**Floating pond surface skimmer**

**Who and why**
- Owners of garden ponds up to 25 m². Leaves and pollen sink and rot unless they are taken off the surface early.
- The skimmer floats free, collects what drifts in and gives the water back with air in it.

**What it must do**
- Draw at least 1,400 l/h from the surface.
- Bring at least 250 l/h of air into the returned water.
- Let the user point the returned water in any direction, by hand.
- Hold at least 0.75 litre of leaves; emptied from above, afloat, without tools.
- Keep its catch when the power goes off.
- Work in water 400 mm deep or more.

**Limits**
- At most 370 mm across in any direction and 300 mm high, cord aside.
- At most 3 kg with its cord.
- 230 V, 50 Hz, 40 W at most. CEE 7/7 plug, 10 m of cord. Live parts under water to IP68.

**Handling**
- It is lifted out with one hand, held at its outermost edge: 20 N.
- It is tethered at one point by a line of up to 8 mm, pulling with 50 N in any direction.
- It stays outdoors all season, in sun and dirty water.

**Making it**
- 30,000 a year, at a middle price: cost matters, but a return for a leak costs more.
- We are a maker of plastic pond equipment with our own pump-motor line.
- Our tool room builds no unscrewing moulds.
- Seasonal staff do the final assembly, so its closing joints must need no adjusting.

**Design reasoning**

**How much water, and over what edge**

The brief wants 1,400 l/h, so I size for 1,600 l/h, or 0.44 l/s. The first choice is the edge that this water crosses.

A round weir inside a ring float would skim from all sides. At 200 mm across it has 0.63 m of edge, and a free weir then needs only (0.00044 / (1.84 × 0.63))^(2/3) = 5 mm of head. A tilt of 3 degrees lifts one side by 100 × tan 3° = 5 mm, so that side would run dry. A single inlet 114 mm wide needs 16 mm and forgives such a tilt. I take the single inlet.

A fixed lip 16 mm under the surface would let the leaves drift out when the power fails. So the inlet gets a buoyant flap. Its two foam blocks displace 2 × 54.6 × 24.8 × 6 = 16 ml, which gives 0.16 N at up to 21 mm, or at most 3.4 mN m, to close it. A drop of 8 mm in the well presses on the 114 × 36 blade with 0.32 N at 18 mm, or 5.8 mN m, and opens it. No motor or spring is needed. The flap's 4.4 mm bars snap through 3.8 mm mouths in two hooks.

**A triangle on three floats**

One open side suggests a three-sided body: two tall walls, the inlet, and a float at each corner, out to radius 188. Two floats would leave one axis with little stability.

Each float covers about 8,200 mm² of water, so the three carry 25 g per millimetre of sinking. At rest I expect the water 33 mm above the deck on the axis, and 3 to 4 mm more at the inlet, toward which the motor's weight tilts it, with about 0.9 litre displaced by the floats and 0.4 kg in reserve. The floats' keels, 17 mm below the deck at the housing's wall, set this draught. It is delicate: a deeper keel raises the inlet and starves the pump, and a shallower one drowns the shut flap.

The floats are two ASA shells, welded ultrasonically and leak-tested. Blow moulding would save the weld, but it can't form the windowed latch strap and barbed tongue that click each float into its corner pocket. A tube runs through every float. The rear one carries the air hose; plugs close the others.

The basket stands on three ledges in the well, over a 10 mm filter foam. It is ASA, which is denser than water, so it stays down. Its handle is the highest point, at 263 mm.

**Head, air and 40 W**

The pump sits in a tub under the well, with its intake straight below the foam. For air I could add a membrane pump, but that means a second drive and more live parts under water. A step in the outlet pipe does the same work.

At 1,600 l/h the 12.5 mm throat runs at 3.6 m/s. Mixing into a 16 mm bore at 2.2 m/s gives 2.2 × (3.6 − 2.2) / 9.81 = 0.31 m of suction. The air enters about 0.15 m under the surface, so some is left for the hose. I estimate 300 l/h of air.

A 40 mm impeller at 3,000 rpm has a tip speed of 6.3 m/s, which is 2 m of head when shut off. I estimate that pipe and injector take 1 m at the working flow. The pump's outlet is G3/4 and leaves a 17.4 mm pipe bore. G1/2 with the same walls would leave about 12 mm: 4 m/s, and 0.8 m of head spent on speed alone. A web in the elbow stops swirl, which would keep the injector from drawing air.

The impeller needs about 0.075 N m, or 24 W at 314 rad/s. A dry motor needs a shaft seal, which wears in dirty water. I choose a two-pole synchronous motor whose ferrite rotor runs wet in a closed pocket, so nothing that turns crosses the seal. Its estimated pull-out torque is 0.126 N m, 1.7 times the need. The two coils, 51 ohms each, lose 0.32² × 102 = 10 W. With iron loss I expect 37 W in all.

Such a motor starts in either direction, and badly under load. So the rotor turns up to 275 degrees before its lug takes the impeller along, and the vanes are straight. The acetal sleeve runs on a fixed 4 mm stainless shaft, held in rubber bushes.

**Keeping the water off the mains**

Stator, coils, thermal cut-out and joints are cast in epoxy inside a flame-retardant ABS case. The cord enters through a grommet, with 30 mm of sheath and a tie held in the resin. It rises slack inside the tub and leaves through a clamped relief. The air hose climbs from the injector through the rear pocket and float, with a loop beside the motor so that the tub can be opened.

**Pointing the return**

The distributor turns without end on the injector's foot, and an O-ring holds its aim. Pump pressure pushes it off with at most 0.02 MPa × 511 mm² = 10 N. Three pawls in the tub's floor hold it, with an estimated 40 N.

**Thirty thousand a year**

At this volume the shaped plastics are injection moulded: ASA for upper housing, floats and basket, PP for tub, flap and distributor, acetal for rotor sleeve and impeller. Thermoformed housings would need their pockets, catches and latch windows added afterwards. With no unscrewing moulds, the outlet's thread is chased and the union nut tapped after moulding. The laminations, 68 to a motor, come to two million a year and are stamped; foam and gaskets are die cut. Magnet, hose, clips, O-rings, cut-out, wire and cord are bought.

**Closing it up**

The stator is wound, set in the case, connected and potted. Shaft, rotor and impeller go in as one unit, and a bayonet cap locks them in. The pipe is screwed on, the pump stands in the tub's cradle, and the relief drops into its notch. The floats click into the upper housing and the hose is threaded. The housings then latch together, and distributor, foam, basket and flap follow.

The motor's weight must lie toward the inlet, or the trim changes. A rib in the housing's skirt enters the cord's notch, so the tub latches in one position only.

For service, basket and foam lift out, and the distributor pulls off. Behind the tub's three latches the cap turns 45 degrees, and the running unit comes out by the impeller. The potted stator can't be repaired. I accept that for its sealing.

**Check against the brief**

- Surface flow of 1,400 l/h for 25 m²: to be tested; 1,600 l/h estimated, with some 15% of scatter, whose low end, 1,360 l/h, misses. The pump's curve has to be worked out first, and the impeller enlarged if it confirms the miss.
- Air, 250 l/h: to be tested; the 300 l/h is less certain than the water. At 1,360 l/h the suction falls to 0.22 m, so the throat must be matched to that curve.
- Return in any direction: met, 360 degrees.
- Leaves, 0.75 litre: met, about 0.9 litre.
- Emptied from above without tools: met; the basket lifts out once the pump is off and the flap stands upright.
- Catch kept with the power off: to be tested. The shut flap clears the pond by only about 2 mm, the design's most sensitive point. Some 2 × 25 = 50 g more drowns it, so the flap must become higher.
- Depth of 400 mm: met; it draws about 234 mm at rest.
- Size: met, 332 × 297 × 263 mm.
- Mass: met, 2.68 kg with cord.
- 230 V, 50 Hz, plug and 10 m of cord: met.
- Power, 40 W: to be measured; 37 W expected with cold coils. 50 K of heating adds 2 W, so their temperature needs working out.
- IP68: to be tested on the potted motor.
- Lift at the outermost edge: to be tested. At a float's tip the 20 N pry about its nose and pull the strap with about 105 N. Over 17.6 mm² beside its window that is 6 MPa, but the same pull bends the float's 2.2 mm floor, from which the strap hangs. That bending is still to be calculated, and the floor ribbed if too weak.
- Tether, 50 N: to be tested. An 8 mm line passes. Under a level pull in the loop's plane, each leg's root sees about 25 N × 8.4 mm / 15 mm³ = 14 MPa, but the 2 mm floor round them takes the whole moment and is the weaker place. Its strip behind a leg, 9 × 2² / 6 = 6 mm³, sees 35 MPa, about PP's yield, so it needs ribs.
- Season outdoors: to be tested. The PP parts in the sun need a UV-stabilised grade, not specified yet.
- No unscrewing moulds: met; both threads are cut after moulding.
- No adjusting at the closing joints: met where they click or drop in; the union nut has no firm stop and needs a set torque.
- Middle price: not costed; due before release.

design.py (build123d, millimetres) builds the pieces and their assembly, and ends with product, the parts list, where each made piece names the folder of its shop programs. Its other words: bodies: what moves as one, the first standing still; joins: how the copies of a body hold; joints: a tree, each at 0 in the pose drawn; after: joints that move first; holds_by: the pair that keeps a setting, or hand, or load; lifts_off: kept on by its weight, or free to be pulled out; lifted: off the floor for this move; flexible: thin and springy; stops: copies that meet at the end of a range; followers: pushed along until they touch; cables: drawn only; order: each copy with the way it comes from, and how far; show: about six seconds of the product at work; comes_out: pulls right out; tube: a soft hose that may be pinched shut; in_place: wound, tied or threaded where it sits; limbs: a latch, tab or flap that bends as part of its piece; carries: the load of its use; yearly: how many are made in a year; spec: the ratings, loads, sizes and flows of such a product; turn: leaves its place by turning; drives: what moves each axis. Part 1 of 3:

FILE: design.py
import math
from functools import cache

from build123d import *


# Floating pond skimmer. The rear float lies on +y, the inlet on -y; sides and corners repeat every 120 degrees.
THIRDS = (0, 120, 240)
SLIDE_WAYS = ((0, -1, 0), (1, 0, 0), (-1, 0, 0))  # how a mould's slide leaves each of the three sides
DRAFT = 1
RIB_DRAFT = 0.6
SHUT_OFF = 3.5  # draft where steel shuts on steel
PLAY = 0.3  # between mouldings that slide into each other
GATE_ROOM = 0.5  # beside a gate's vestige
GRIP = 0.4  # interference of soft pieces in their seats, on the diameter
HEIGHT = 263
Z_DECK = 200  # top of the weir wall, and seat of the floats
Z_TUB = 20  # underside of the tub

# Float, with z from the deck
NOSE_Y, NOSE_R = 75, 42
SHOULDER_X, SHOULDER_Y, SHOULDER_R = 34.5, 106, 16
TIP_Y, TIP_R = 188, 24
FLANK_R, CHEEK_R = 200, 135
DOME = ((70, 45.5, 420), (100, 51.5, 240), (130, 54.5, 150), (160, 53, 125), (190, 47, 120))  # y, crown, radius across
DOME_HALF = 60
RIM_R = 3
FLOAT_WALL = 2.2
SEAM_Z, REVEAL = 26, 0.4
LIP_H, LIP_T, LIP_PLAY = 1.6, 1.0, 0.1  # weld lip
RIDGE_W, RIDGE_H = 0.6, 0.4  # energy director on the lip and on the tube
KEEL_Z, KEEL_SLOPE, KEEL_R = -17, 18, 5  # depth at the housing's wall, which sets the draught; rise toward the tip; edge
BLADE_HALF, BLADE_L, BLADE_T = 35, 26, 2.2  # guide blade
CLICK_HALF, CLICK_TIP_HALF, CLICK_L, CLICK_T = 10, 8, 36, 2  # click tongue
BARB, BARB_L = 1.6, 6  # its catch and lead-in
STRAP_HALF, STRAP_L, STRAP_T, STRAP_GAP = 11, 42, 2.1, 2  # outer latch, between the halves of the blade
PORT_Y, PORT_D, PORT_WALL, PORT_SEAT_Z = 86.5, 8, 2.2, 48
HEAD_D, HEAD_H, HEAD_HOLE_D = 13, 5, 4
STEM_L, NECK_H = 9, 6
PLUG_BEAD_D, NOZZLE_BEAD_D, NOZZLE_GRIP = 8.8, 8.2, 0.04  # each stem's bead catches under the port's neck
BADGE_Y, BADGE_W, BADGE_L, BADGE_T = 160, 28, 15, 0.8

# Upper housing, with z from the deck
SIDE, CORNER_R = 84, 103  # from the axis to a flat side, and to a round corner
WALL = 2.4
FENCE_H, FENCE_HALF, FENCE_TOP_T = 40, 57.5, 1.6  # the two tall walls
BODY_H, FLOOR_Z = 88, -72  # skirt's edge and the floor's underside
POCKET_INSET, POCKET_WALL = 0.4, 1.8  # wall between well and float pocket
ARCH_HALF, ARCH_TOP_HALF, ARCH_Z, ARCH_R, ARCH_DEEP = 30, 24, -27, 12, 4
LEDGE_HALF, LEDGE_Y, LEDGE_Z = 13.5, 66, -54  # latch boxes that carry the basket
LATCH_Z, WINDOW_HALF, WINDOW_H = -70, 9.5, 6.5
CHANNEL_HALF, CHANNEL_Y = 11, 75.4  # room for a click tongue's barb
CATCH_HALF, CATCH_Z, CATCH_H, CATCH_RAMP = 5, -34, 2, 10  # on each corner wall, for a float's strap
LEAD_IN, LEAD_IN_H = 1.2, 3  # on the skirt's edge and the tub's tongues
TUB_KEY_T, TUB_KEY_R, TUB_KEY_Z = 1.8, 95, -87  # rib in the skirt that clocks the tub
VENT_X, VENT_W, VENT_H = 20, 4, 1.5  # let the air out from under the floats
INTAKE_D, INTAKE_LIP_D, INTAKE_LIP_H = 21, 24.4, 6.5
SPOKES, SPOKE_FROM, SPOKE_TO, SPOKE_T, SPOKE_H = 12, 20, 62, 1.4, 5.6  # floor ribs under the foam
HINGE_Y, HINGE_Z = -85.2, 2.5
HOOK_X, HOOK_W, HOOK_R, HOOK_BORE, HOOK_THROAT = 41.5, 10, 3.6, 4.7, 3.8
STOP_X, STOP_T, STOP_REACH = 34.8, 1.6, 3.2  # ribs on which the open flap lies

# Flap: x along the hinge, z up the blade, y toward the basket
FLAP_HALF, FLAP_L, FLAP_T = 57, 36, 2
FLAP_POSE, FLAP_OPEN = 37, 85  # degrees inward from upright
BAR_D, NOTCH_L = 4.4, 4.2
HEEL_L, HEEL_T = 7, 3  # stops the flap upright
TRAY_FROM, TRAY_TO, TRAY_H, TRAY_WALL = 7, 35, 5.5, 1.6
INSERT_T, INSERT_GRIP = 6, 0.8
INSERT_W = FLAP_HALF - 1.5 * TRAY_WALL
INSERT_L = TRAY_TO - TRAY_FROM - 2 * TRAY_WALL
INSERT_X = (INSERT_W + TRAY_WALL) / 2

# Basket and foam, with z from their undersides
BASKET_SIDE, BASKET_H, BASKET_WALL, BASKET_DRAFT = 74.5, 49, 1.8, 1.5  # 0.9 litres
BASKET_GAP, BRIM_SIDE, BRIM_GAP = 3, 77.4, 1.6  # walls and brim, clear of the floats
POST_D, POST_H, POST_VENT_D = 19, 38, 2.5
FIN_REACH, FIN_TIP_REACH, FIN_T, FIN_TIP_T, FIN_TIP_R, FIN_EDGE_R = 9.3, 8.6, 3.6, 2, 7, 0.8
SIEVE_D, SIEVE_PITCH = 6, 11
SIDE_HOLES_D, SIDE_COLUMNS, SIDE_ROWS, SIDE_PITCH = (8.5, 5.5), 9, 4, 10.2  # large and small in turn
FOAM_T, FOAM_SIDE, FOAM_GAP = 10, 80.5, 0.3  # fills the well, so no water passes it by

# Tub, with z from its underside
TUB_WALL, TUB_EDGE_R = 2, 3
TUB_BAND_Z, TUB_RIM_Z, TUB_TOP_Z = 88, 101, 116
TUB_FOOT_INSET, TUB_BAND_INSET, TUB_TOP_INSET = 14, 4.4, 4.1  # from the housing's outline at the deck
PANEL_HALF = 32.5  # recessed panels
LATCH_HALF, SLOT_W, SLOT_ROOT_W, SLOT_Z = 8, 3.5, 1.5, 75
LATCH_BARB, LATCH_OVERTRAVEL = 1.8, 0.6  # the intake washer takes up the overtravel
GRIP_RIBS, GRIP_RIB_W, GRIP_RIB_PITCH = 5, 1.2, 3
DRAIN_D, DRAIN_PITCH = 6, 13
CRADLE_H, CRADLE_T = 4, 1.4
EYELETS = ((-62, -40), (62, -40), (-36, 44), (36, 44))  # anchor eyelets, on which it also stands
EYELET_SPAN, EYELET_W, EYELET_T = 10, 9, 3.2
PAWL_W, PAWL_T, PAWL_Z, PAWL_BARB, PAWL_TURN = 6, 1.4, 12, 0.6, 180  # three pawls keep the distributor in the floor
CORD_D, CORD_BEND_R, CORD_TURN, CORD_Z = 6.8, 23, -12, 84  # where the cord leaves by the rear corner
RELIEF_D, RELIEF_NECK_R, RELIEF_FLANGE_D, RELIEF_COLLAR, RELIEF_L = 10.4, 2, 15, 5, 18  # its strain relief
RELIEF_INNER_T, RELIEF_OUTER_T, CLAMP_W, CLAMP_T, CLAMP_HEAD = 2, 3.5, 3.6, 1.2, 5  # flanges, and the tie that clamps it

# Pump motor, with z from its underside
CASE_HALF, CASE_FRONT, CASE_BACK, CASE_R, CASE_H, CASE_WALL, CASE_EDGE_R = 33, 31, -59, 6, 68, 2, 3
BASE_T, BASE_LIP_H, BASE_LIP_T = 2, 3, 1.4
CHAMBER_D, CHAMBER_WALL, CHAMBER_TOP = 48, 2.6, 96
SEAL_BORE_D, SEAL_BORE_H, ORING_D, ORING_CORD = 50, 3.5, 47, 1.5
SPIGOT_SEAL_D = 47.35  # squeezes the cap's greased O-ring by 12%
LUG_Z, LUG_H, LUG_R, LUG_ARC, BAYONET_TURN = 92.5, 2.5, 29, 36, 45
CAN_D, CAN_WALL, CAN_FLOOR = 21.2, 1.2, 15.5  # the rotor's wet pocket
OUTLET_Z, OUTLET_BORE, OUTLET_END = 78.3, 20.2, 42
KEY_W, KEY_H = 2, 1.4  # in the outlet's bore; it sets the pipe upright
THREAD_D, THREAD_PITCH, THREAD_L, TAP_DRILL = 26.441, 1.814, 8.2, 24.5  # G3/4, ISO 228; cut after moulding
SHIELD_HALF, SHIELD_Z = 10.5, 25  # shield round the outlet
GROMMET_X, GROMMET_Z = 18, 13
GROMMET_HOLE, GROMMET_D, GROMMET_FLANGE, GROMMET_L = 10, 13, 2, 7
TIE_W, TIE_T, TIE_HEAD = 2.5, 1, 4.4
SHEATH_POTTED = 30  # of the cord, behind the grommet
SHEET_T, SHEETS, PACK_Z = 0.5, 68, 22
PACK_ROOM = 0.5  # over and under the pack in a bobbin, for varnish and the strip's scatter; a high pack loses a sheet
DOWEL_X, DOWEL_Y, DOWEL_D, DOWEL_HOLE, DOWEL_L, SEAT_RIB_T = 17.5, 6.5, 3, 3.2, 6, 1.4  # set the pack in the case
LEG_W, LEG_GAP, POLE_TIP, YOKE_Y = 12, 17, 11, -41.5
POLE_D, POLE_SHIFT = 25.2, 0.4  # the two pole arcs are set off against each other, so the rotor starts
BOBBIN_Y, BOBBIN_L, BOBBIN_WALL, CHEEK_T, WINDING = -41, 27, 1, 1.4, 6.4
PIN_D, PIN_L, PIN_X, PIN_DROP = 1.2, 10, 5, 21.5  # coil terminals, from the bobbin's axis
PIN_HEAD_D, PIN_HEAD_T, BOSS_D, BOSS_H = 1.8, 0.6, 4, 4  # their heads are moulded in
CUT_OUT_W, CUT_OUT_L, CUT_OUT_T, CUT_OUT_R = 8, 16, 4, 1.5
TAPE_W, TAPE_T = 12, 0.2  # three turns
TAG_Y, TAG_W, TAG_L, TAG_T = 3, 4.8, 7, 0.5

# Running unit and cap
SHAFT_D, SHAFT_L, SHAFT_CHAMFER, RUN_BORE, REAMED_BORE = 4, 83, 0.4, 4.2, 4.1
CLIP_D, CLIP_T, CLIP_GROOVE_D, CLIP_GROOVE_W, CLIP_Z = 7, 0.6, 3.2, 0.65, 6  # DIN 6799, from each end of the shaft
BUSH_D, BUSH_L, BUSH_FLANGE_D, BUSH_FLANGE_T, BUSH_FLOOR = 7, 7, 8.5, 1.5, 1.5
BUSH_BORE, FLUTES, FLUTE_D, FLUTE_DEEP = 3.8, 8, 2, 0.8  # the flutes vent the seat and leave it 85% filled
MAGNET_D, MAGNET_BORE, MAGNET_KEY_W, MAGNET_KEY_H = 20, 8, 3, 1.5
SLEEVE_FLANGE_D, SLEEVE_FLANGE_T, NECK_D, STEP_H, JOURNAL_PLAY = 19, 2, 8, 2, 0.2  # the impeller rides on neck and step
NECK_BEAD_H, NECK_GROOVE_D, NECK_GROOVE_W = 1.4, 6.9, 2.6
DOG_R, DOG_L, DOG_ARC, SECTOR_ARC = 6, 6.5, 40, 45  # drive lug and the impeller's sector
IMPELLER_D, VANES, VANE_T, VANE_GAP, VANE_EYE_D = 40, 6, 1.8, 1.5, 18  # the gap lies over and under the vanes
HUB_D, HUB_SKIRT_D, HUB_SKIRT_BORE, HUB_WEB = 11.6, 16.4, 13, 2
FINGER_L, FINGER_T, FINGER_W, FINGER_BARB = 7.3, 1.1, 3.8, 0.45  # three snap fingers keep the impeller on the neck
RING_D, RING_T, END_PLAY = 10, 2, 0.7
WASHER_D, WASHER_BORE, WASHER_T = 9, 4.3, 0.8
EYE_D, CAP_WALL, COLLAR_D, COLLAR_BORE, SPIDER_HUB_D, CAP_RIB_T = 22, 2, 31, 26, 10.6, 1.6
WING_H, WING_T = 8.5, 2.4  # over the chamber's rim
SPONGE_D, SPONGE_BORE, SPONGE_T, SPONGE_FITTED = 36, 23.4, 5, 3.5  # intake washer

# Outlet pipe and air line
OUTLET_Y = 67  # axis of the injector and the distributor
GASKET_D, GASKET_T, GASKET_FITTED = 23.8, 2, 1.7
PIPE_D, PIPE_BORE, PIPE_NECK_D, PILOT_L = 20, 17.4, 20.6, 5  # the pipe runs on through flange and gasket into the outlet
BEND_D, BEND_BORE, BEND_WEB_T, ELBOW_DROP, SOCKET_L = 23.4, 19, 1.2, 22, 12
PIPE_FLANGE_D, PIPE_FLANGE_L = 24, 9
NUT_D, NUT_L, NUT_LIP, NUT_RIBS, NUT_RIB_D = 32, 20.5, 2, 18, 2
THROAT_D, THROAT_L, MIXER_D, MOUTH_D = 12.5, 2, 16, 20
BRANCH_L, BRANCH_D = 25, 6.4  # air branch; its root lies in a notch of the elbow
GATE_PAD_D, GATE_PAD_Z = 3.4, 40  # keeps the injector's gate off its seats
SPIGOT_D, SPIGOT_L, AIR_D = 4.4, 12, 2.8
HOSE_D, HOSE_BORE, HOSE_BEND_R = 6, 4, 15
LOOP_SIDE, LOOP_FROM, LOOP_TO, LOOP_Z = 63, 54, -28, 113  # the hose's service loop, along the tub's left wall
JET_D, JET_BORE, JET_X, JET_Z, JET_L = 17.4, 14.8, 8.2, 10.9, 24
CUP_D, CUP_BORE, CUP_Z, CUP_TOP, CUP_FLOOR, CUP_ROOM = 29.2, 25.5, 2, 36, 1.5, 0.5  # the eyelets stand lower
CUP_GROOVE_W, CUP_RIB_R, CUP_RIB_T = 3, 18, 1.4
SWIVEL_D, SWIVEL_Z, SWIVEL_L = 25.1, 21, 9  # the injector's end, on which the cup slides without a seat
SWIVEL_RING_D, GROOVE_W = 23, 2  # the O-ring's friction holds the distributor's aim

# Mains plug, CEE 7/7
PLUG_D, PLUG_NOSE, PLUG_DEEP, PLUG_BODY = 39.5, 36.8, 17.5, 38
PLUG_PIN, PLUG_PIN_L, PLUG_APART, PLUG_EARTH_Y, PLUG_SLOT, PLUG_FLOOR = 4.8, 19, 19, 10, 9, 15.2
PLUG_GRIP, PLUG_SLEEVE, PLUG_RINGS = (22, 15), 24, 5
HANK_Y, HANK_R, HANK_STRAIGHT, HANK_ACROSS, HANK_LAYERS = 143, 35, 140, 3, 6  # 9 m of the 10 m cord, coiled on the floor
PLUG_X = -60

# Sizes that follow
Z_PUMP = Z_TUB + TUB_WALL
Z_BASKET = Z_DECK + LEDGE_Z
Z_FOAM = Z_DECK + FLOOR_Z + WALL + SPOKE_H
PANEL_Z = Z_DECK + FLOOR_Z - LATCH_OVERTRAVEL - Z_TUB
TUB_BARB_Z = Z_DECK + LATCH_Z - Z_TUB
BARB_Z = -CLICK_L - PLAY
WELD_Z = SEAM_Z + LIP_H
PORT_MOUTH_R = PLUG_BEAD_D / 2 + 0.25
PACK_H = SHEETS * SHEET_T
LEG_X = (LEG_GAP + LEG_W) / 2
TAG_X = LEG_GAP / 2 + LEG_W
CHAMBER_R = CHAMBER_D / 2 + CHAMBER_WALL
COLLAR_TOP = Z_DECK + FLOOR_Z - SPONGE_FITTED - Z_PUMP
SHAFT_Z = CAN_FLOOR + BUSH_FLANGE_T - BUSH_L + BUSH_FLOOR
UPPER_BUSH_Z = SHAFT_Z + SHAFT_L + BUSH_FLOOR - BUSH_L
LID_Z = UPPER_BUSH_Z + BUSH_FLANGE_T - CAP_WALL
CLIP_SEATS = (CLIP_Z, SHAFT_L - CLIP_Z - CLIP_GROOVE_W)
SLEEVE_FOOT = PACK_Z - SHAFT_Z - CLIP_Z - CLIP_T - WASHER_T
IMPELLER_Z = PACK_Z + PACK_H + SLEEVE_FLANGE_T
NECK_L = SHAFT_Z + SHAFT_L - CLIP_Z - CLIP_T - END_PLAY - WASHER_T - RING_T - IMPELLER_Z
IMPELLER_H = NECK_L - NECK_BEAD_H - JOURNAL_PLAY
HUB_SKIRT_H = CASE_H + VANE_GAP - IMPELLER_Z
VANE_H = LID_Z - CASE_H - 2 * VANE_GAP
HANK_PITCH = CORD_D - 0.4
BOBBIN_RIM = BOBBIN_WALL + WINDING + 0.5
CORE_HALF_H = PACK_H / 2 + PACK_ROOM + 0.2
FREE_START = 360 - DOG_ARC - SECTOR_ARC
CATCH_R = CORNER_R - WALL - 1.8
RELIEF_GROOVE = (-TUB_WALL - 0.5, 0.2)  # from the tub's outer face
NUT_SEAT = NUT_LIP + PIPE_FLANGE_L - PLAY
FLANGE_Y = OUTLET_END + GASKET_FITTED
PIPE_REACH = OUTLET_Y - OUTLET_END + PILOT_L
Z_OUTLET = Z_PUMP + OUTLET_Z
Z_BRANCH = Z_OUTLET - ELBOW_DROP
Z_SOCKET = Z_BRANCH + SOCKET_L
Z_STEP = Z_BRANCH + AIR_D / 2 + 0.6
Z_SWIVEL_RING = SWIVEL_Z + SWIVEL_L / 2
UP, DOWN = [(Align.CENTER, Align.CENTER, end) for end in (Align.MIN, Align.MAX)]


def lean(height, angle=DRAFT):
    return abs(height) * math.tan(math.radians(angle))


def sections(outline, *levels):
    """An outline at each (height, inset), for a ruled loft."""
    return [outline(inset).moved(Location((0, 0, z))) for z, inset in levels]


def thirds(part):
    return [part.rotate(Axis.Z, angle) for angle in THIRDS]


def polygon(points, plane=Plane.XY):
    return Face(Wire.make_polygon([plane.from_local_coords(p) for p in points]))


def symmetric(points):
    """The right half of an outline, closed by its mirror image."""
    return [*points, *[(-x, y) for x, y in reversed(points)]]


def turned(points):
    """A profile of (radius, height), to revolve about z."""
    return polygon(points, Plane.XZ)


def block(x, y0, y1):
    """A rectangular outline, x to each side."""
    return lambda inset: polygon(symmetric([(x - inset, y0 + inset), (x - inset, y1 - inset)]))


def grid(pitch, reach):
    """Staggered rows of points, symmetric every 60 degrees."""
    count = range(-2 * round(reach / pitch), 2 * round(reach / pitch) + 1)
    points = [((i + k / 2) * pitch, k * pitch * math.sqrt(3) / 2) for i in count for k in count]
    return [p for p in points if math.hypot(*p) < reach]


@cache
def float_outline(inset=0):
    """Nose, shoulders and tip, joined by tangent flanks and cheeks."""
    corners = [(Vector(0, NOSE_Y + NOSE_R), NOSE_R), (Vector(SHOULDER_X, SHOULDER_Y), SHOULDER_R),
               (Vector(0, TIP_Y - TIP_R), TIP_R), (Vector(-SHOULDER_X, SHOULDER_Y), SHOULDER_R)]
    spans = []
    for (a, ra), (b, rb), r in zip(corners, corners[1:] + corners[:1], (FLANK_R, CHEEK_R, CHEEK_R, FLANK_R)):
        gap, way = (b - a).length, (b - a).normalized()
        along = ((r - ra) ** 2 - (r - rb) ** 2 + gap ** 2) / (2 * gap)
        centre = a + way * along + Vector(-way.Y, way.X) * math.sqrt((r - ra) ** 2 - along ** 2)
        spans.append((*[centre + (p - centre).normalized() * (r - inset) for p in (a, b)], r))
    with BuildSketch() as outline:
        with BuildLine():
            for k, (start, end, r) in enumerate(spans):
                RadiusArc(spans[k - 1][1], start, inset - corners[k][1])
                RadiusArc(start, end, inset - r)
        make_face()
    return outline.face()


@cache
def hull_outline(inset=0, panel_half=0):
    """Three flat sides and three round corners; each side may have a recessed panel."""
    side, radius = SIDE - inset, CORNER_R - inset
    half = math.sqrt(radius ** 2 - side ** 2)
    flat = [(half, -side)]
    if panel_half:
        flat += [(panel_half + ARCH_DEEP, -side), (panel_half, ARCH_DEEP - side)]
    with BuildSketch() as outline:
        with BuildLine():
            for angle in THIRDS:
                points = [Vector(p).rotate(Axis.Z, angle) for p in reversed(symmetric(flat))]
                Polyline(points)
                RadiusArc(points[-1], points[0].rotate(Axis.Z, 120), -radius)
        make_face()
    return outline.face()


def skirt_outline(inset):
    return hull_outline(inset, PANEL_HALF - lean(FLOOR_Z) - WALL + inset - PLAY)


def hull(inset, z0, z1, draft=DRAFT, corner=CORNER_R):
    """The housing's form, that far inside its outline at z1, and narrowing down to z0."""
    radius = corner - inset
    with BuildPart() as form:
        with Locations((0, 0, z0)):
            Cone(radius - lean(z1 - z0, draft), radius, z1 - z0, rotation=(0, 0, -90), align=UP)
        for angle in THIRDS:
            split(bisect_by=Plane(Rot(0, 0, angle) * Plane((0, inset - SIDE, z1), z_dir=(0, 1, lean(1, draft))).location))
    return form.part


def side_plane(inset):
    """Parallel to the front wall, facing out."""
    return Plane((0, inset - SIDE, 0), x_dir=(1, 0, 0), z_dir=(0, -1, -lean(1)))


def arch(grow, plane):
    """The outline of a relief, or with a wall's thickness of the bulge that it makes inside."""
    with BuildSketch() as outline:
        Polygon(*symmetric([(ARCH_HALF + grow, grow - BODY_H - 1), (ARCH_TOP_HALF + grow, ARCH_Z + grow)]), align=None)
        fillet(outline.vertices().group_by(Axis.Y)[-1], ARCH_R + grow)
    return plane * outline.face()


@cache
def dome(drop=0):
    """All that lies under the float's crowned top."""
    with BuildPart() as body:
        for y, crown, radius in DOME:
            edge = crown - drop - radius + math.sqrt(radius ** 2 - DOME_HALF ** 2)
            with BuildSketch(Plane.XZ.offset(-y)):
                with BuildLine():
                    ThreePointArc((-DOME_HALF, edge), (0, crown - drop), (DOME_HALF, edge))
                    Polyline((DOME_HALF, edge), (DOME_HALF, 0), (-DOME_HALF, 0), (-DOME_HALF, edge))
                make_face()
        loft()
    return body.part


@cache
def float_crown(inset, z0):
    """The float's upper form, or a surface that far inside it."""
    with BuildPart() as body:
        loft(sections(float_outline, (z0, inset), (z0 + 40, inset + lean(40))), ruled=True)
        add(dome(inset), mode=Mode.INTERSECT)
        fillet(body.faces().sort_by(Axis.Z)[-1].edges(), max(RIM_R - inset, 1))
    return body.part


@cache
def float_belly(inset, z1):
    """The float's lower form: a keel that rises toward the tip and steps over the housing's wall."""
    keel = Plane((0, CORNER_R, KEEL_Z), z_dir=(0, -lean(1, KEEL_SLOPE), 1))
    step_r = CORNER_R + GATE_ROOM + inset
    with BuildPart() as body:
        loft(sections(float_outline, (z1 - 60, inset + lean(60)), (z1, inset)), ruled=True)
        split(bisect_by=keel.offset(inset))
        fillet(body.faces().sort_by(Axis.Z)[0].edges(), KEEL_R - inset)
        revolve(turned([(0, inset), (step_r, inset), (step_r + lean(40), inset - 40), (0, inset - 40)]), mode=Mode.SUBTRACT)
    return body.part


def port_profile(points):
    """A profile about the axis of a float's port."""
    return turned(points).moved(Location((0, PORT_Y, 0)))


PORT_AXIS = Axis((0, PORT_Y, 0), (0, 0, 1))


def float_top_room():
    """The hollow of the float's top, round the tube that takes a plug or the air nozzle through the sealed float."""
    tube, boss, under = PORT_D / 2 + PORT_WALL, HEAD_D / 2 + GATE_ROOM + 1.2, PORT_SEAT_Z - FLOAT_WALL
    with BuildPart() as room:
        add(float_crown(FLOAT_WALL, SEAM_Z))
        # rebate for the weld lip
        extrude(sections(float_outline, (SEAM_Z, FLOAT_WALL - LIP_T - LIP_PLAY))[0], LIP_H, dir=(0, 0, 1))
        revolve(port_profile([(0, WELD_Z), (tube, WELD_Z), (tube + lean(under - WELD_Z), under), (boss, under),
                              (boss + 0.2, PORT_SEAT_Z + HEAD_H), (0, PORT_SEAT_Z + HEAD_H)]), PORT_AXIS, mode=Mode.SUBTRACT)
    return room.part


def make_float_top():
    r, seat, waist = PORT_D / 2, HEAD_D / 2 + GATE_ROOM, PORT_SEAT_Z - NECK_H
    with BuildPart() as top:
        add(float_crown(0, SEAM_Z + REVEAL))
        add(float_top_room(), mode=Mode.SUBTRACT)
        revolve(port_profile([(0, WELD_Z), (PORT_MOUTH_R, WELD_Z), (PORT_MOUTH_R - lean(waist - WELD_Z, RIB_DRAFT), waist),
                              (r - lean(NECK_H, RIB_DRAFT), waist), (r, PORT_SEAT_Z),
                              (seat, PORT_SEAT_Z), (seat + lean(HEAD_H), PORT_SEAT_Z + HEAD_H), (0, PORT_SEAT_Z + HEAD_H)]), PORT_AXIS, mode=Mode.SUBTRACT)
    return top.part


def click_prism(reach=NOSE_R):
    """The click tongue's tapered outline, drawn through the float's nose."""
    outline = symmetric([(CLICK_TIP_HALF, BARB_Z - BARB_L - 1), (CLICK_HALF, 0)])
    return Solid.extrude(polygon(outline, Plane.XZ.offset(-PORT_Y)), (0, -reach, 0))


def click_tongue():
    """Curved like the nose; its barb catches under a ledge in the pocket's wall."""
    ledge = NOSE_R - POCKET_INSET - POCKET_WALL - lean(CLICK_L, RIB_DRAFT)
    face, end = ledge - PLAY, BARB_Z - BARB_L
    profile = [(face - CLICK_T - lean(end, RIB_DRAFT), 0), (face - CLICK_T, end), (face - 1, end), (ledge + BARB, BARB_Z - 1),
               (ledge + BARB, BARB_Z), (face, BARB_Z), (face, 0)]
    centre = (0, NOSE_Y + NOSE_R, 0)
    with BuildPart() as tongue:
        revolve(turned(profile).moved(Location(centre)), Axis(centre, (0, 0, 1)))
        add(click_prism(), mode=Mode.INTERSECT)
    return tongue.part


def taper_prism(half, z0, z1, angle):
    """Through the rear corner: that wide to each side at z1, and wider by the angle down to z0."""
    outline = symmetric([(half + math.copysign(lean(z1 - z0, angle), angle), z0), (half, z1)])
    return Solid.extrude(polygon(outline, Plane.XZ), (0, TIP_Y, 0))


def guide_blade():
    """Slides down the inside of the housing's corner wall, in two halves beside the strap."""
    r = CORNER_R - WALL - PLAY
    with BuildPart() as blade:
        revolve(turned([(r, 0), (r - BLADE_T - lean(BLADE_L, RIB_DRAFT), 0), (r - BLADE_T, -BLADE_L),
                        (r - lean(BLADE_L) - 0.6, -BLADE_L), (r - lean(BLADE_L - 2), 2 - BLADE_L)]))
        add(taper_prism(BLADE_HALF, -BLADE_L - 1, 0, -2 * DRAFT), mode=Mode.INTERSECT)
        add(taper_prism(STRAP_HALF + STRAP_GAP, -BLADE_L - 1, 0, DRAFT), mode=Mode.SUBTRACT)
    return blade.part


def strap_window():
    """Takes the catch on the housing's corner wall."""
    half = CATCH_HALF + lean(CATCH_RAMP, SHUT_OFF) + 2 * PLAY
    outline = symmetric([(half, CATCH_Z - PLAY), (half, CATCH_Z + 0.75 * CATCH_RAMP)])
    return Solid.extrude(polygon(outline, Plane.XZ.offset(STRAP_T + 2 - CATCH_R)), (0, TIP_Y, 0))


def latch_strap():
    """Takes the lift on a float in plain tension, and is pressed further onto its catch by it."""
    r, root = CATCH_R - PLAY - lean(STRAP_L + CATCH_Z, RIB_DRAFT), lean(STRAP_L, RIB_DRAFT)
    with BuildPart() as strap:
        revolve(turned([(r + root, 0), (r - STRAP_T - root, 0), (r - STRAP_T, -STRAP_L), (r - LEAD_IN, -STRAP_L), (r, LEAD_IN_H - STRAP_L)]))
        add(taper_prism(STRAP_HALF, -STRAP_L - 1, 0, -DRAFT), mode=Mode.INTERSECT)
        add(strap_window(), mode=Mode.SUBTRACT)
    return strap.part


def weld_ridges():
    """Energy directors on the lip and on the tube's end; they melt, and the top comes down on both."""
    middle, tube, foot, crest = FLOAT_WALL - LIP_T / 2, (PORT_MOUTH_R + PORT_D / 2 + PORT_WALL) / 2, RIDGE_W / 2, 0.05
    with BuildPart() as ridges:
        loft(sections(float_outline, (WELD_Z, middle - foot), (WELD_Z + RIDGE_H, middle - crest)), ruled=True)
        loft(sections(float_outline, (WELD_Z, middle + foot), (WELD_Z + RIDGE_H, middle + crest)), ruled=True, mode=Mode.SUBTRACT)
        revolve(port_profile([(tube - foot, WELD_Z), (tube + foot, WELD_Z), (tube + crest, WELD_Z + RIDGE_H), (tube - crest, WELD_Z + RIDGE_H)]), PORT_AXIS)
    return ridges.part


def make_float_base():
    r = PORT_MOUTH_R
    with BuildPart() as base:
        add(float_belly(0, SEAM_Z))
        extrude(sections(float_outline, (SEAM_Z, FLOAT_WALL - LIP_T))[0], LIP_H, dir=(0, 0, 1))  # weld lip
        add(float_belly(FLOAT_WALL, WELD_Z), mode=Mode.SUBTRACT)
        outer = PORT_D / 2 + PORT_WALL
        revolve(port_profile([(0, 0), (outer + lean(WELD_Z), 0), (outer, WELD_Z), (0, WELD_Z)]), PORT_AXIS)
        revolve(port_profile([(0, 0), (r + lean(WELD_Z, RIB_DRAFT), 0), (r, WELD_Z), (0, WELD_Z)]), PORT_AXIS, mode=Mode.SUBTRACT)
        add(weld_ridges())
        add([guide_blade(), latch_strap(), click_tongue()])
    return base.part


def head_profile(grip, bead_d):
    """Head and stem that the plugs and the nozzle share, from the stem's end up."""
    r, bead, catch = (PORT_D + grip) / 2, bead_d / 2, -NECK_H - PLAY
    return [(r - 0.8, -STEM_L), (bead, catch - 0.6), (bead, catch), (r - lean(catch, RIB_DRAFT), catch), (r, 0),
            (HEAD_D / 2, 0), (HEAD_D / 2 - lean(HEAD_H), HEAD_H - 0.4), (HEAD_D / 2 - 0.5, HEAD_H), (HEAD_HOLE_D / 2, HEAD_H)]


def make_blanking_plug():
    floor = 2 - STEM_L
    with BuildPart() as plug:
        revolve(turned([(0, -STEM_L), *head_profile(GRIP, PLUG_BEAD_D), (HEAD_HOLE_D / 2 - lean(HEAD_H - floor), floor), (0, floor)]))
    return plug.part


def make_air_nozzle():
    end, bore = -STEM_L - SPIGOT_L, AIR_D / 2
    with BuildPart() as nozzle:
        revolve(turned([(bore - lean(SPIGOT_L, RIB_DRAFT), end), (HOSE_BORE / 2, end), (SPIGOT_D / 2 + 0.2, end + 3), (SPIGOT_D / 2 - 0.1, end + 3),
                        (SPIGOT_D / 2, -STEM_L), *head_profile(NOZZLE_GRIP, NOZZLE_BEAD_D), (bore, -STEM_L)]))
    return nozzle.part


def make_badge():
    with BuildPart() as badge:
        with BuildSketch(Plane.XY.offset(SEAM_Z)):
            with Locations((0, BADGE_Y)):
                RectangleRounded(BADGE_W, BADGE_L, 2)
        extrude(amount=40)
        add(dome(-BADGE_T), mode=Mode.INTERSECT)
        add(dome(), mode=Mode.SUBTRACT)
    return badge.part


def channel_levels(grow, z0, z1):
    """The channel behind a click tongue's ledge, or with its wall the bulge that it makes in the well."""
    levels = []
    for z in (z0, z1):
        x, front, back = CHANNEL_HALF + grow + lean(z1 - z, SHUT_OFF), CHANNEL_Y - grow - lean(z1 - z, RIB_DRAFT), CHANNEL_Y + 8 + lean(z1 - z, SHUT_OFF)
        levels.append(polygon(symmetric([(0.4 * x, front), (x, front + 0.13 * x), (x, back)]), Plane.XY.offset(z)))  # follows the nose
    return levels


def pocket_wall():
    """Follows the float's nose, between the well and a corner's pocket."""
    depth = FLOOR_Z + WALL
    with BuildPart() as wall:
        loft(sections(float_outline, (depth, POCKET_INSET - lean(depth, RIB_DRAFT)), (0, POCKET_INSET)), ruled=True)
        loft(channel_levels(2.2, depth, WALL - CLICK_L), ruled=True)
        add(hull(WALL / 2, depth, 0), mode=Mode.INTERSECT)
    return wall.part


def pocket(grow=0):
    """A lens-shaped way right through the housing, for the float's legs and the air hose."""
    inset = POCKET_INSET + POCKET_WALL - grow
    with BuildPart() as room:
        loft(sections(float_outline, (FLOOR_Z, inset + lean(FLOOR_Z, RIB_DRAFT)), (0, inset)), ruled=True)
        add(hull(WALL - grow, FLOOR_Z, 0), mode=Mode.INTERSECT)
        tips = room.edges().filter_by(lambda edge: edge.length > -FLOOR_Z - 1).filter_by(lambda edge: edge.bounding_box().size.Z > 1).sort_by(Axis.X)
        fillet([tips[0], tips[-1]], 1 + grow)
    return room.part


def barb_channel():
    """Undercuts the pocket's wall from below, and leaves the ledge for a float's barb."""
    with BuildPart() as channel:
        loft(channel_levels(0, FLOOR_Z, -CLICK_L), ruled=True)
    return channel.part


def catch_prism(z1=CATCH_Z + CATCH_RAMP):
    return taper_prism(CATCH_HALF + lean(CATCH_Z + CATCH_RAMP - z1, SHUT_OFF), FLOOR_Z, z1, SHUT_OFF)


def strap_catch():
    """A ramp with a square underside, on a pad that gives the wall below it its draft."""
    wall, top = CORNER_R - WALL, CATCH_Z + CATCH_RAMP
    with BuildPart() as catch:
        revolve(turned([(wall, FLOOR_Z), (wall, top), (wall - lean(top), top), (CATCH_R - CATCH_H, CATCH_Z + 1), (CATCH_R - CATCH_H, CATCH_Z),
                        (CATCH_R, CATCH_Z), (CATCH_R + lean(FLOOR_Z - CATCH_Z, RIB_DRAFT), FLOOR_Z)]))
        add(catch_prism(), mode=Mode.INTERSECT)
    return catch.part


def latch_room(grow=0):
    """The hollow of a latch box, open to the pump's room."""
    face, top = SIDE - ARCH_DEEP - WALL - lean(FLOOR_Z), LEDGE_Z - WALL
    return sections(block(LEDGE_HALF - 2, -face, -LEDGE_Y - 2), (FLOOR_Z, -grow), (top + grow, lean(top - FLOOR_Z, RIB_DRAFT) - grow))


def latch_windows(reach=20):
    """One through each side, from inside its latch box."""
    window = polygon(symmetric([(WINDOW_HALF, LATCH_Z), (WINDOW_HALF, LATCH_Z + WINDOW_H)]), Plane.XZ.offset(SIDE - ARCH_DEEP - WALL - lean(FLOOR_Z) - 0.6))
    return [Solid.extrude(face, Vector(way) * reach) for face, way in zip(thirds(window), SLIDE_WAYS)]


def arch_bulge():
    with BuildPart() as bulge:
        extrude(arch(WALL, side_plane(ARCH_DEEP + WALL)), ARCH_DEEP + WALL / 2)
        loft(sections(block(LEDGE_HALF, ARCH_DEEP + 2 - SIDE, -LEDGE_Y), (FLOOR_Z, -lean(LEDGE_Z - FLOOR_Z)), (LEDGE_Z, 0)), ruled=True)
    return bulge.part


def fence():
    """A tall wall, as it would stand on the front side."""
    thin = (WALL - FENCE_TOP_T) / 2
    with BuildPart() as wall:
        loft(sections(block(FENCE_HALF, -SIDE, WALL - SIDE), (0, 0), (FENCE_H, thin)), ruled=True)
        fillet(wall.edges().filter_by(Axis.X).group_by(Axis.Z)[-1], 0.5)
    return wall.part


def hook_bore():
    """Squared off at the back and foot, which frees the curl's whole length to spring."""
    with BuildSketch() as bore:
        Circle(HOOK_BORE / 2)
        Rectangle(HOOK_BORE / 2, HOOK_BORE / 2, align=(Align.MIN, Align.MAX))
        fillet(bore.vertices().sort_by_distance((HOOK_R, -HOOK_R, 0))[0], 0.8)
    return bore.face().moved(Location((HINGE_Y, HINGE_Z)))


def hook():
    """Curls outward over one bar of the flap; 1.25 thick, it opens 0.6 for it at 18 N and 1.6% of strain."""
    mouth = symmetric([(HOOK_THROAT / 2, 0), (HOOK_THROAT / 2, -2), (HOOK_THROAT / 2 + 0.9, -HOOK_R)])
    with BuildPart() as curl:
        with BuildSketch(Plane.YZ):
            with Locations((HINGE_Y, HINGE_Z)):
                Circle(HOOK_R)
                Rectangle(HOOK_R, HOOK_R, align=(Align.MIN, Align.MAX))
                Polygon(*[(y, x) for x, y in mouth], align=None, mode=Mode.SUBTRACT)
            add(hook_bore(), mode=Mode.SUBTRACT)
        extrude(amount=HOOK_W / 2, both=True)
    return curl.part


def stop_rib():
    """Runs up the inside of the weir wall."""
    with BuildPart() as rib:
        loft([block(STOP_T / 2 + lean(z, RIB_DRAFT), WALL / 2 - SIDE + lean(z), WALL - SIDE + STOP_REACH + lean(z, RIB_DRAFT))(0).moved(Location((0, 0, z)))
              for z in (FLOOR_Z + WALL, 0)], ruled=True)
    return rib.part


def tub_key():
    """Enters the cord's notch, and so keeps the pump's weight toward the inlet. Turned by a third, the tub meets it with its rim and can't latch."""
    with BuildPart() as key:
        loft(sections(block(TUB_KEY_T / 2, TUB_KEY_R, CORNER_R - WALL), (TUB_KEY_Z, lean(FLOOR_Z - TUB_KEY_Z, RIB_DRAFT)), (FLOOR_Z, 0)), ruled=True)
    return key.part


def make_upper_housing():
    floor_top = FLOOR_Z + WALL
    with BuildPart() as housing:
        add(hull(0, -BODY_H, 0))
        add(hull(WALL, floor_top, 0), mode=Mode.SUBTRACT)
        add(thirds(pocket_wall()))
        # arched reliefs, with a latch box at the foot of each
        add(thirds(arch_bulge()))
        add(thirds(extrude(arch(0, side_plane(ARCH_DEEP)), 2 * ARCH_DEEP, mode=Mode.PRIVATE)), mode=Mode.SUBTRACT)
        add(thirds(loft(latch_room(), ruled=True, mode=Mode.PRIVATE)), mode=Mode.SUBTRACT)
        add(latch_windows(), mode=Mode.SUBTRACT)
        add(thirds(pocket()), mode=Mode.SUBTRACT)
        add(thirds(barb_channel()), mode=Mode.SUBTRACT)
        add(thirds(strap_catch()))
        with PolarLocations(PORT_Y - 3, 3, start_angle=90):
            with Locations((0, -VENT_X), (0, VENT_X)):
                Box(12, VENT_W, 2 * VENT_H, mode=Mode.SUBTRACT)
        # skirt that takes the tub
        inset = WALL + lean(FLOOR_Z)
        edge = inset - lean(BODY_H + FLOOR_Z - LEAD_IN_H, RIB_DRAFT)
        loft(sections(skirt_outline, (-BODY_H, edge - LEAD_IN), (LEAD_IN_H - BODY_H, edge), (FLOOR_Z, inset)), ruled=True, mode=Mode.SUBTRACT)
        add(tub_key().rotate(Axis.Z, CORD_TURN))
        # ribs that hold the foam off the floor, and the intake
        with BuildSketch(Plane.XY.offset(floor_top)):
            with PolarLocations((SPOKE_FROM + SPOKE_TO) / 2, SPOKES):
                Rectangle(SPOKE_TO - SPOKE_FROM, SPOKE_T)
        extrude(amount=SPOKE_H, taper=DRAFT)
        lip = FLOOR_Z - INTAKE_LIP_H
        revolve(turned([(0, lip), (INTAKE_LIP_D / 2 - 0.4, lip), (INTAKE_LIP_D / 2, lip + 1.2), (INTAKE_LIP_D / 2, FLOOR_Z), (0, FLOOR_Z)]))
        revolve(turned([(0, lip), (INTAKE_D / 2, lip), (INTAKE_D / 2 + 0.2, floor_top - 1), (INTAKE_D / 2 + 1.2, floor_top), (0, floor_top)]), mode=Mode.SUBTRACT)
        add(thirds(fence())[1:])
        with Locations((-STOP_X, 0, 0), (STOP_X, 0, 0)):
            add(stop_rib())
        with Locations((-HOOK_X, 0, 0), (HOOK_X, 0, 0)):
            add(hook())
    return housing.part


def make_flap():
    face = FLAP_T / 2
    # its ribs lie flat on the weir wall's when the flap is wide open
    stop = [((HINGE_Z + z * math.cos(math.radians(FLAP_OPEN))) / math.sin(math.radians(FLAP_OPEN)), z) for z in (4, TRAY_FROM + 0.2)]
    with BuildPart() as flap:
        with BuildSketch(Plane.YZ):
            with Locations((0, (FLAP_L - HEEL_L) / 2)):
                RectangleRounded(FLAP_T, FLAP_L + HEEL_L, 0.6)
            with Locations((-HINGE_Y - SIDE - HEEL_T / 2, -HEEL_L / 2)):
                RectangleRounded(HEEL_T, HEEL_L, 0.6)
            Circle(BAR_D / 2)
        extrude(amount=FLAP_HALF, both=True)
        with Locations((-HOOK_X, 0, NOTCH_L), (HOOK_X, 0, NOTCH_L)):
            Box(HOOK_W + 1, 2 * BAR_D, 2 * HEEL_L, align=DOWN, mode=Mode.SUBTRACT)
        with Locations((-HOOK_X, 0, 0), (HOOK_X, 0, 0)):
            Cylinder(BAR_D / 2, HOOK_W + 1, rotation=(0, 90, 0))
        # tray for the two foam blocks
        inner = Plane((0, face, (TRAY_FROM + TRAY_TO) / 2), x_dir=(1, 0, 0), z_dir=(0, 1, 0))
        with BuildSketch(inner):
            Rectangle(2 * FLAP_HALF, TRAY_TO - TRAY_FROM)
        extrude(amount=TRAY_H, taper=DRAFT)
        with BuildSketch(inner):
            with Locations((-INSERT_X, 0), (INSERT_X, 0)):
                Rectangle(INSERT_W, INSERT_L)
        extrude(amount=TRAY_H, taper=-RIB_DRAFT, mode=Mode.SUBTRACT)
        with Locations(inner):
            with GridLocations(2 * INSERT_X / 3, INSERT_L + 0.6, 6, 2):
                Cone(1, 0.7, TRAY_H - 0.5, align=UP)  # ribs that bite into the foam
        rib = [(0, 0), (BAR_D / 2 - 0.2, 0), *stop, (0, stop[1][1])]
        for x in (STOP_X, 2 * HOOK_X - STOP_X, FLAP_HALF - STOP_T):
            extrude([polygon(rib, Plane.YZ.offset(side * x)) for side in (-1, 1)], STOP_T / 2, both=True)
    return flap.part


def make_flap_insert():
    with BuildPart() as insert:
        with BuildSketch():
            RectangleRounded(INSERT_W + INSERT_GRIP, INSERT_L + INSERT_GRIP, 1)
        extrude(amount=INSERT_T)
    return insert.part


def well_form(side, gap, z0, z1, draft):
    """Flat sides at that distance, and corners hollowed round the floats' noses; it narrows downward."""
    narrow = lean(z1 - z0, draft)
    with BuildPart() as form:
        add(hull(SIDE - side, z0, z1, draft, SHOULDER_Y + SHOULDER_R))
        for angle in THIRDS:
            loft([s.rotate(Axis.Z, angle) for s in sections(float_outline, (z0, -gap - narrow), (z1, -gap))], ruled=True, mode=Mode.SUBTRACT)
    return form.part


@cache
def basket_form(inset, z0, z1=BASKET_H):
    return well_form(BASKET_SIDE - inset, BASKET_GAP + inset, z0, z1, BASKET_DRAFT)


def side_holes():
    """The holes in the basket's front side, large and small in turn."""
    spots = [((i - (SIDE_COLUMNS - 1) / 2) * SIDE_PITCH, (BASKET_H - 1) / 2 + (k - (SIDE_ROWS - 1) / 2) * SIDE_PITCH, (i + k) % 2)
             for i in range(SIDE_COLUMNS) for k in range(SIDE_ROWS)]
    with BuildSketch(Plane.XZ.offset(BASKET_SIDE - 2 * BASKET_WALL)) as holes:
        for kind, d in enumerate(SIDE_HOLES_D):
            with Locations([(x, z) for x, z, size in spots if size == kind]):
                Circle(d / 2)
    return holes.sketch

def handle_fin():
    """One of three fins, pointing at the inlet."""
    top = HEIGHT - Z_BASKET
    with BuildPart() as fin:
        with BuildSketch(Plane.YZ) as blade:
            Polygon((-FIN_REACH, POST_H), (0, POST_H), (0, top), (-FIN_TIP_REACH, top), align=None)
            fillet(blade.vertices().group_by(Axis.Y)[-1].sort_by(Axis.X)[0], FIN_TIP_R)
        extrude(amount=FIN_T, both=True)
        extrude(polygon(symmetric([(FIN_T / 2, POST_H), (FIN_TIP_T / 2, top)]), Plane.XZ), POST_D, dir=(0, -1, 0), mode=Mode.INTERSECT)
        fillet([edge for edge in fin.edges() if abs(edge.center().X) > 0.5 and edge.center().Y < -0.5 and edge.center().Z > POST_H + 1], FIN_EDGE_R)
    return fin.part


def make_basket():
    r = POST_D / 2
    land = basket_form(BASKET_WALL + SIEVE_D / 2 + 1, 0).faces().sort_by(Axis.Z)[0]
    sieve = [p for p in grid(SIEVE_PITCH, CORNER_R) if math.hypot(*p) > r + SIEVE_D and land.is_inside(p)]
    with BuildPart() as basket:
        add(basket_form(0, 0))
        add(well_form(BRIM_SIDE, BRIM_GAP, BASKET_H - BASKET_WALL, BASKET_H, BASKET_DRAFT))
        add(basket_form(BASKET_WALL, BASKET_WALL), mode=Mode.SUBTRACT)
        # hollow post under the handle, vented so that the basket stays down
        foot = r + lean(POST_H)
        revolve(turned([(0, 0), (foot + 1.5, 0), (foot + 1.5, BASKET_WALL), (foot, BASKET_WALL + 1.5), (r, POST_H), (0, POST_H)]))
        revolve(turned([(0, 0), (foot - 2.2, 0), (r - 2.2, POST_H - 2.4), (0, POST_H - 2.4)]), mode=Mode.SUBTRACT)
        with Locations((0, r / 2, POST_H)):
            Cylinder(POST_VENT_D / 2, 6, mode=Mode.SUBTRACT)
        add(thirds(handle_fin()))
        with BuildSketch():
            with Locations(sieve):
                Circle(SIEVE_D / 2)
        extrude(amount=BASKET_WALL, mode=Mode.SUBTRACT)
        for holes, way in zip(thirds(side_holes()), SLIDE_WAYS):
            extrude(holes, 3 * BASKET_WALL, dir=way, mode=Mode.SUBTRACT)
    return basket.part


def make_filter_foam():
    with BuildPart() as foam:
        with BuildSketch():
            add(hull_outline(SIDE - FOAM_SIDE))
            add(thirds(float_outline(-FOAM_GAP)), mode=Mode.SUBTRACT)
            with PolarLocations(SIDE, 3, start_angle=-90):
                Rectangle(2 * (SIDE - LEDGE_Y), 2 * LEDGE_HALF, mode=Mode.SUBTRACT)  # round the latch boxes
                Rectangle(2 * (SIDE - FOAM_SIDE + ARCH_DEEP), 2 * (ARCH_HALF + 1), mode=Mode.SUBTRACT)  # and the arches
        extrude(amount=FOAM_T)
    return foam.part


def make_intake_washer():
    with BuildPart() as washer:
        with BuildSketch():
            Circle(SPONGE_D / 2)
            Circle(SPONGE_BORE / 2, mode=Mode.SUBTRACT)
        extrude(amount=SPONGE_T)
    return washer.part


def tub_inset(z):
    if z < TUB_BAND_Z:
        return TUB_FOOT_INSET + (TUB_BAND_INSET - TUB_FOOT_INSET) * z / TUB_BAND_Z
    return TUB_BAND_INSET + (TUB_TOP_INSET - TUB_BAND_INSET) * (z - TUB_BAND_Z) / (TUB_TOP_Z - TUB_BAND_Z)


def tub_levels(inset, z0):
    """Sections of the tub's outside, or of a surface that far inside it; the inside leans as much as the outside."""
    return sections(lambda i: hull_outline(i, PANEL_HALF + inset * 0.4 + (i - inset - TUB_TOP_INSET) * 0.3),
                    *[(z, tub_inset(z) + inset) for z in (z0, TUB_BAND_Z, TUB_TOP_Z)])


def tub_edge():
    """The tub's upper edge along one side: tongue, slot, raised panel and rim."""
    return [(LATCH_HALF - 0.5, TUB_TOP_Z), (LATCH_HALF + 1.5, SLOT_Z), (LATCH_HALF + 1.5 + SLOT_ROOT_W, SLOT_Z), (LATCH_HALF + 1.5 + SLOT_W, PANEL_Z),
            (PANEL_HALF - 8, PANEL_Z), (PANEL_HALF - 2, TUB_RIM_Z)]


def tub_trim(reach=SIDE):
    """All that lies above the tub's upper edge."""
    edge, top = symmetric(tub_edge()[::-1]), TUB_TOP_Z + 5
    with BuildPart() as trim:
        with Locations((0, 0, TUB_RIM_Z)):
            Box(4 * reach, 4 * reach, top - TUB_RIM_Z, align=UP)
        for angle in THIRDS:
            plane = Plane(Rot(0, 0, angle) * Plane.XZ.offset(LEDGE_Y - 10).location)
            extrude(polygon(symmetric([(PANEL_HALF - 2, TUB_RIM_Z), (PANEL_HALF - 2, top)]), plane), reach, dir=plane.z_dir, mode=Mode.SUBTRACT)
            extrude(polygon([*edge, (edge[-1][0], top), (edge[0][0], top)], plane), reach, dir=plane.z_dir)
        # notch for the cord's strain relief
        with BuildSketch(Plane(Rot(0, 0, CORD_TURN) * Plane.XZ.offset(-SIDE).location)) as notch:
            Polygon(*symmetric([(RELIEF_D / 2, CORD_Z - RELIEF_D / 2), (RELIEF_D / 2 + lean(TUB_RIM_Z - CORD_Z, SHUT_OFF), TUB_RIM_Z)]), align=None)
            fillet(notch.vertices().group_by(Axis.Y)[0], RELIEF_NECK_R)
        extrude(amount=-reach)
    return trim.part


def tongue_face(z):
    return tub_inset(z) + ARCH_DEEP - SIDE


TONGUE_TIP = WALL + ARCH_DEEP + lean(FLOOR_Z) - SIDE - LATCH_BARB


def tub_latch():
    """Barb and finger ribs of the front tongue."""
    back, band, low = tongue_face(TUB_BARB_Z) + 1, tongue_face(TUB_BAND_Z), SLOT_Z + 2
    with BuildPart() as latch:
        extrude(polygon([(back, TUB_BARB_Z), (TONGUE_TIP, TUB_BARB_Z), (TONGUE_TIP, TUB_TOP_Z), (back, TUB_TOP_Z)], Plane.YZ), LATCH_HALF + 1, both=True)
        for k in range(GRIP_RIBS):
            rib = [(band, TUB_BAND_Z), (band + 0.2, low), (tongue_face(low) + 0.5, low), (band + 0.5, TUB_BAND_Z)]
            extrude(polygon(rib, Plane.YZ.offset((k - (GRIP_RIBS - 1) / 2) * GRIP_RIB_PITCH)), GRIP_RIB_W / 2, both=True)
    return latch.part


def tongue_ramp():
    """What is cut from the front tongue's tip: the ramp runs on past its face, so that it finds the skirt."""
    ramp = [(TONGUE_TIP, TUB_BARB_Z + 1), (tongue_face(TUB_TOP_Z) + LEAD_IN, TUB_TOP_Z), (TONGUE_TIP, TUB_TOP_Z)]
    return Solid.extrude(polygon(ramp, Plane.YZ.offset(-LATCH_HALF - 1)), (2 * LATCH_HALF + 2, 0, 0))


def pawl_profile():
    """The inner face of a pawl, from the hole in the floor up to its barb."""
    hole, barb, crest = CUP_D / 2 + CUP_ROOM, CUP_D / 2 - PAWL_BARB, PAWL_Z - PAWL_BARB
    return [(hole + lean(TUB_WALL), 0), (hole, TUB_WALL), (hole - 0.1, crest - 2.6), (barb, crest - 0.4), (barb, crest), (CUP_D / 2, PAWL_Z)]


def pawl_prism():
    return taper_prism(PAWL_W / 2, TUB_WALL, PAWL_Z, SHUT_OFF)


def pawl():
    """Springs into the groove of the distributor's cup. The three hold about 40 N on their 45 degree backs; the pump pushes with 10 N at most."""
    back = CUP_D / 2 + CUP_ROOM + PAWL_T
    with BuildPart() as finger:
        revolve(turned([*pawl_profile()[1:], (back - lean(PAWL_Z), PAWL_Z), (back, TUB_WALL)]))
        add(pawl_prism(), mode=Mode.INTERSECT)
    return finger.part


def eyelet_form(grow):
    """A U under the floor: its eye, or with its thickness the loop round it."""
    half, low = EYELET_SPAN / 2 + grow, EYELET_T - grow - Z_TUB
    with BuildSketch() as outline:
        Polygon(*symmetric([(half - lean(Z_TUB, SHUT_OFF), low), (half, TUB_WALL)]), align=None)
        fillet(outline.vertices().group_by(Axis.Y)[0], 3 + grow)
    return Plane.XZ * outline.face()


def eyelet(grow):
    taper = symmetric([(EYELET_W / 2 - lean(Z_TUB, SHUT_OFF), -Z_TUB), (EYELET_W / 2, 0), (EYELET_W / 2, TUB_WALL)])
    with BuildPart() as loop:
        extrude(eyelet_form(grow), EYELET_W, both=True)
        extrude(polygon(taper, Plane.YZ), EYELET_SPAN, both=True, mode=Mode.INTERSECT)
    return loop.part


@cache
def case_outline(inset=0):
    with BuildSketch() as outline:
        with Locations((0, (CASE_FRONT + CASE_BACK) / 2)):
            RectangleRounded(2 * (CASE_HALF - inset), CASE_FRONT - CASE_BACK - 2 * inset, CASE_R - inset)
    return outline.face()


def drain_holes():
    land = tub_levels(TUB_WALL + DRAIN_D / 2 + 2, 0)[0]
    pump = case_outline(-PLAY - CRADLE_T - DRAIN_D / 2 - 1.5)
    return [p for p in grid(DRAIN_PITCH, CORNER_R) if land.is_inside(p) and not pump.is_inside(p)
            and math.dist(p, (0, OUTLET_Y)) > CUP_RIB_R + DRAIN_D and all(math.dist(p, e) > EYELET_SPAN + EYELET_T for e in EYELETS)]


def tub_form(inset):
    with BuildPart() as form:
        loft(tub_levels(inset, inset), ruled=True)
        fillet(form.faces().sort_by(Axis.Z)[0].edges(), TUB_EDGE_R - inset)
    return form.part


def make_tub():
    with BuildPart() as tub:
        add(tub_form(0))
        add(tub_form(TUB_WALL), mode=Mode.SUBTRACT)
        add(thirds(tub_latch()))
        add([tub_trim(), *thirds(tongue_ramp())], mode=Mode.SUBTRACT)
        # cradle round the motor's foot
        loft(sections(case_outline, (TUB_WALL, -PLAY - CRADLE_T), (TUB_WALL + CRADLE_H, -PLAY - CRADLE_T + 0.1)), ruled=True)
        loft(sections(case_outline, (TUB_WALL, -PLAY), (TUB_WALL + CRADLE_H, -PLAY - 0.3)), ruled=True, mode=Mode.SUBTRACT)
        with Locations(*EYELETS):
            add(eyelet(EYELET_T))
            add(eyelet(0), mode=Mode.SUBTRACT)
        with BuildSketch():
            with Locations(drain_holes()):
                Circle(DRAIN_D / 2)
        extrude(amount=TUB_WALL, mode=Mode.SUBTRACT)
        with Locations((0, OUTLET_Y)):
            Cone(pawl_profile()[0][0], pawl_profile()[1][0], TUB_WALL, align=UP, mode=Mode.SUBTRACT)
            add(thirds(pawl().rotate(Axis.Z, PAWL_TURN)))
    return tub.part


def case_form(inset):
    """The motor block's outside, or a surface that far inside it."""
    top = CASE_H - inset
    with BuildPart() as form:
        loft(sections(case_outline, (BASE_T, inset), (top, inset + lean(top - BASE_T))), ruled=True)
        fillet(form.edges().group_by(Axis.Z)[-1], CASE_EDGE_R - inset)
    return form.part


def can_profile(grow):
    """The rotor's pocket with the seat of the lower bush, or with its wall the outside of both."""
    r, seat = CAN_D / 2 + grow, CAN_FLOOR + BUSH_FLANGE_T - BUSH_L
    return [(0, seat - grow), (BUSH_D / 2 + grow, seat - grow), (BUSH_D / 2 + grow + 0.1, CAN_FLOOR - grow), (r, CAN_FLOOR - grow),
            (r + lean(CASE_H - CAN_FLOOR + grow, RIB_DRAFT), CASE_H)]


def chamber_profile():
    """The impeller's chamber, with the O-ring's bore at its mouth."""
    r, step = CHAMBER_D / 2, CHAMBER_TOP - SEAL_BORE_H
    return [(r - lean(step - CASE_H, RIB_DRAFT), CASE_H), (r, step), (SEAL_BORE_D / 2, step), (SEAL_BORE_D / 2, CHAMBER_TOP - 0.8), (SEAL_BORE_D / 2 + 0.3, CHAMBER_TOP)]


def across(z, x=0):
    """An axis along y, and the plane whose x is the radius about it and whose y runs along it."""
    return Axis((x, 0, z), (0, 1, 0)), Plane((x, 0, z))


def sector(profile, middle, arc):
    """A profile set where a sector about that direction begins."""
    return turned(profile).rotate(Axis.Z, middle - arc / 2)


def outlet_key():
    """Runs along the outlet's bore, and tapers to a blunt end."""
    def outline(y, inset):
        return polygon([(x, OUTLET_Z + z) for z, x in symmetric([(KEY_W / 2 - inset, OUTLET_BORE / 2 - KEY_H + inset), (KEY_W / 2 - inset, OUTLET_BORE / 2 + 1)])], Plane.XZ.offset(-y))
    root, end = CHAMBER_D / 2 - 4, OUTLET_END - 0.5
    with BuildPart() as key:
        loft([outline(root, -lean(end - root, RIB_DRAFT)), outline(end - 1, 0), outline(end, 0.5)], ruled=True)
        Cylinder(CHAMBER_D / 2 + 0.2, CHAMBER_TOP, align=UP, mode=Mode.SUBTRACT)
    return key.part


def pack_seat():
    """A rib on which the pack's leg lies; its end keeps the bobbin against the yoke, and its dowel sets the pole about the pocket."""
    roof, top, cheek = CASE_H - CASE_WALL, PACK_Z + PACK_H, BOBBIN_Y + BOBBIN_L
    with BuildPart() as seat:
        loft([block(SEAT_RIB_T / 2, cheek + 1.5, DOWEL_Y + 3)(lean(roof - top, RIB_DRAFT)).moved(Location((0, 0, top))),
              block(SEAT_RIB_T / 2, cheek, DOWEL_Y + 3)(0).moved(Location((0, 0, roof)))], ruled=True)
        r, tip = DOWEL_D / 2, top - DOWEL_L
        with Locations((0, DOWEL_Y)):
            add(revolve(turned([(0, tip), (r - 0.7, tip), (r - 0.05, tip + 1.2), (r + lean(roof - tip, RIB_DRAFT) - 0.05, roof), (0, roof)]), mode=Mode.PRIVATE))
    return seat.part
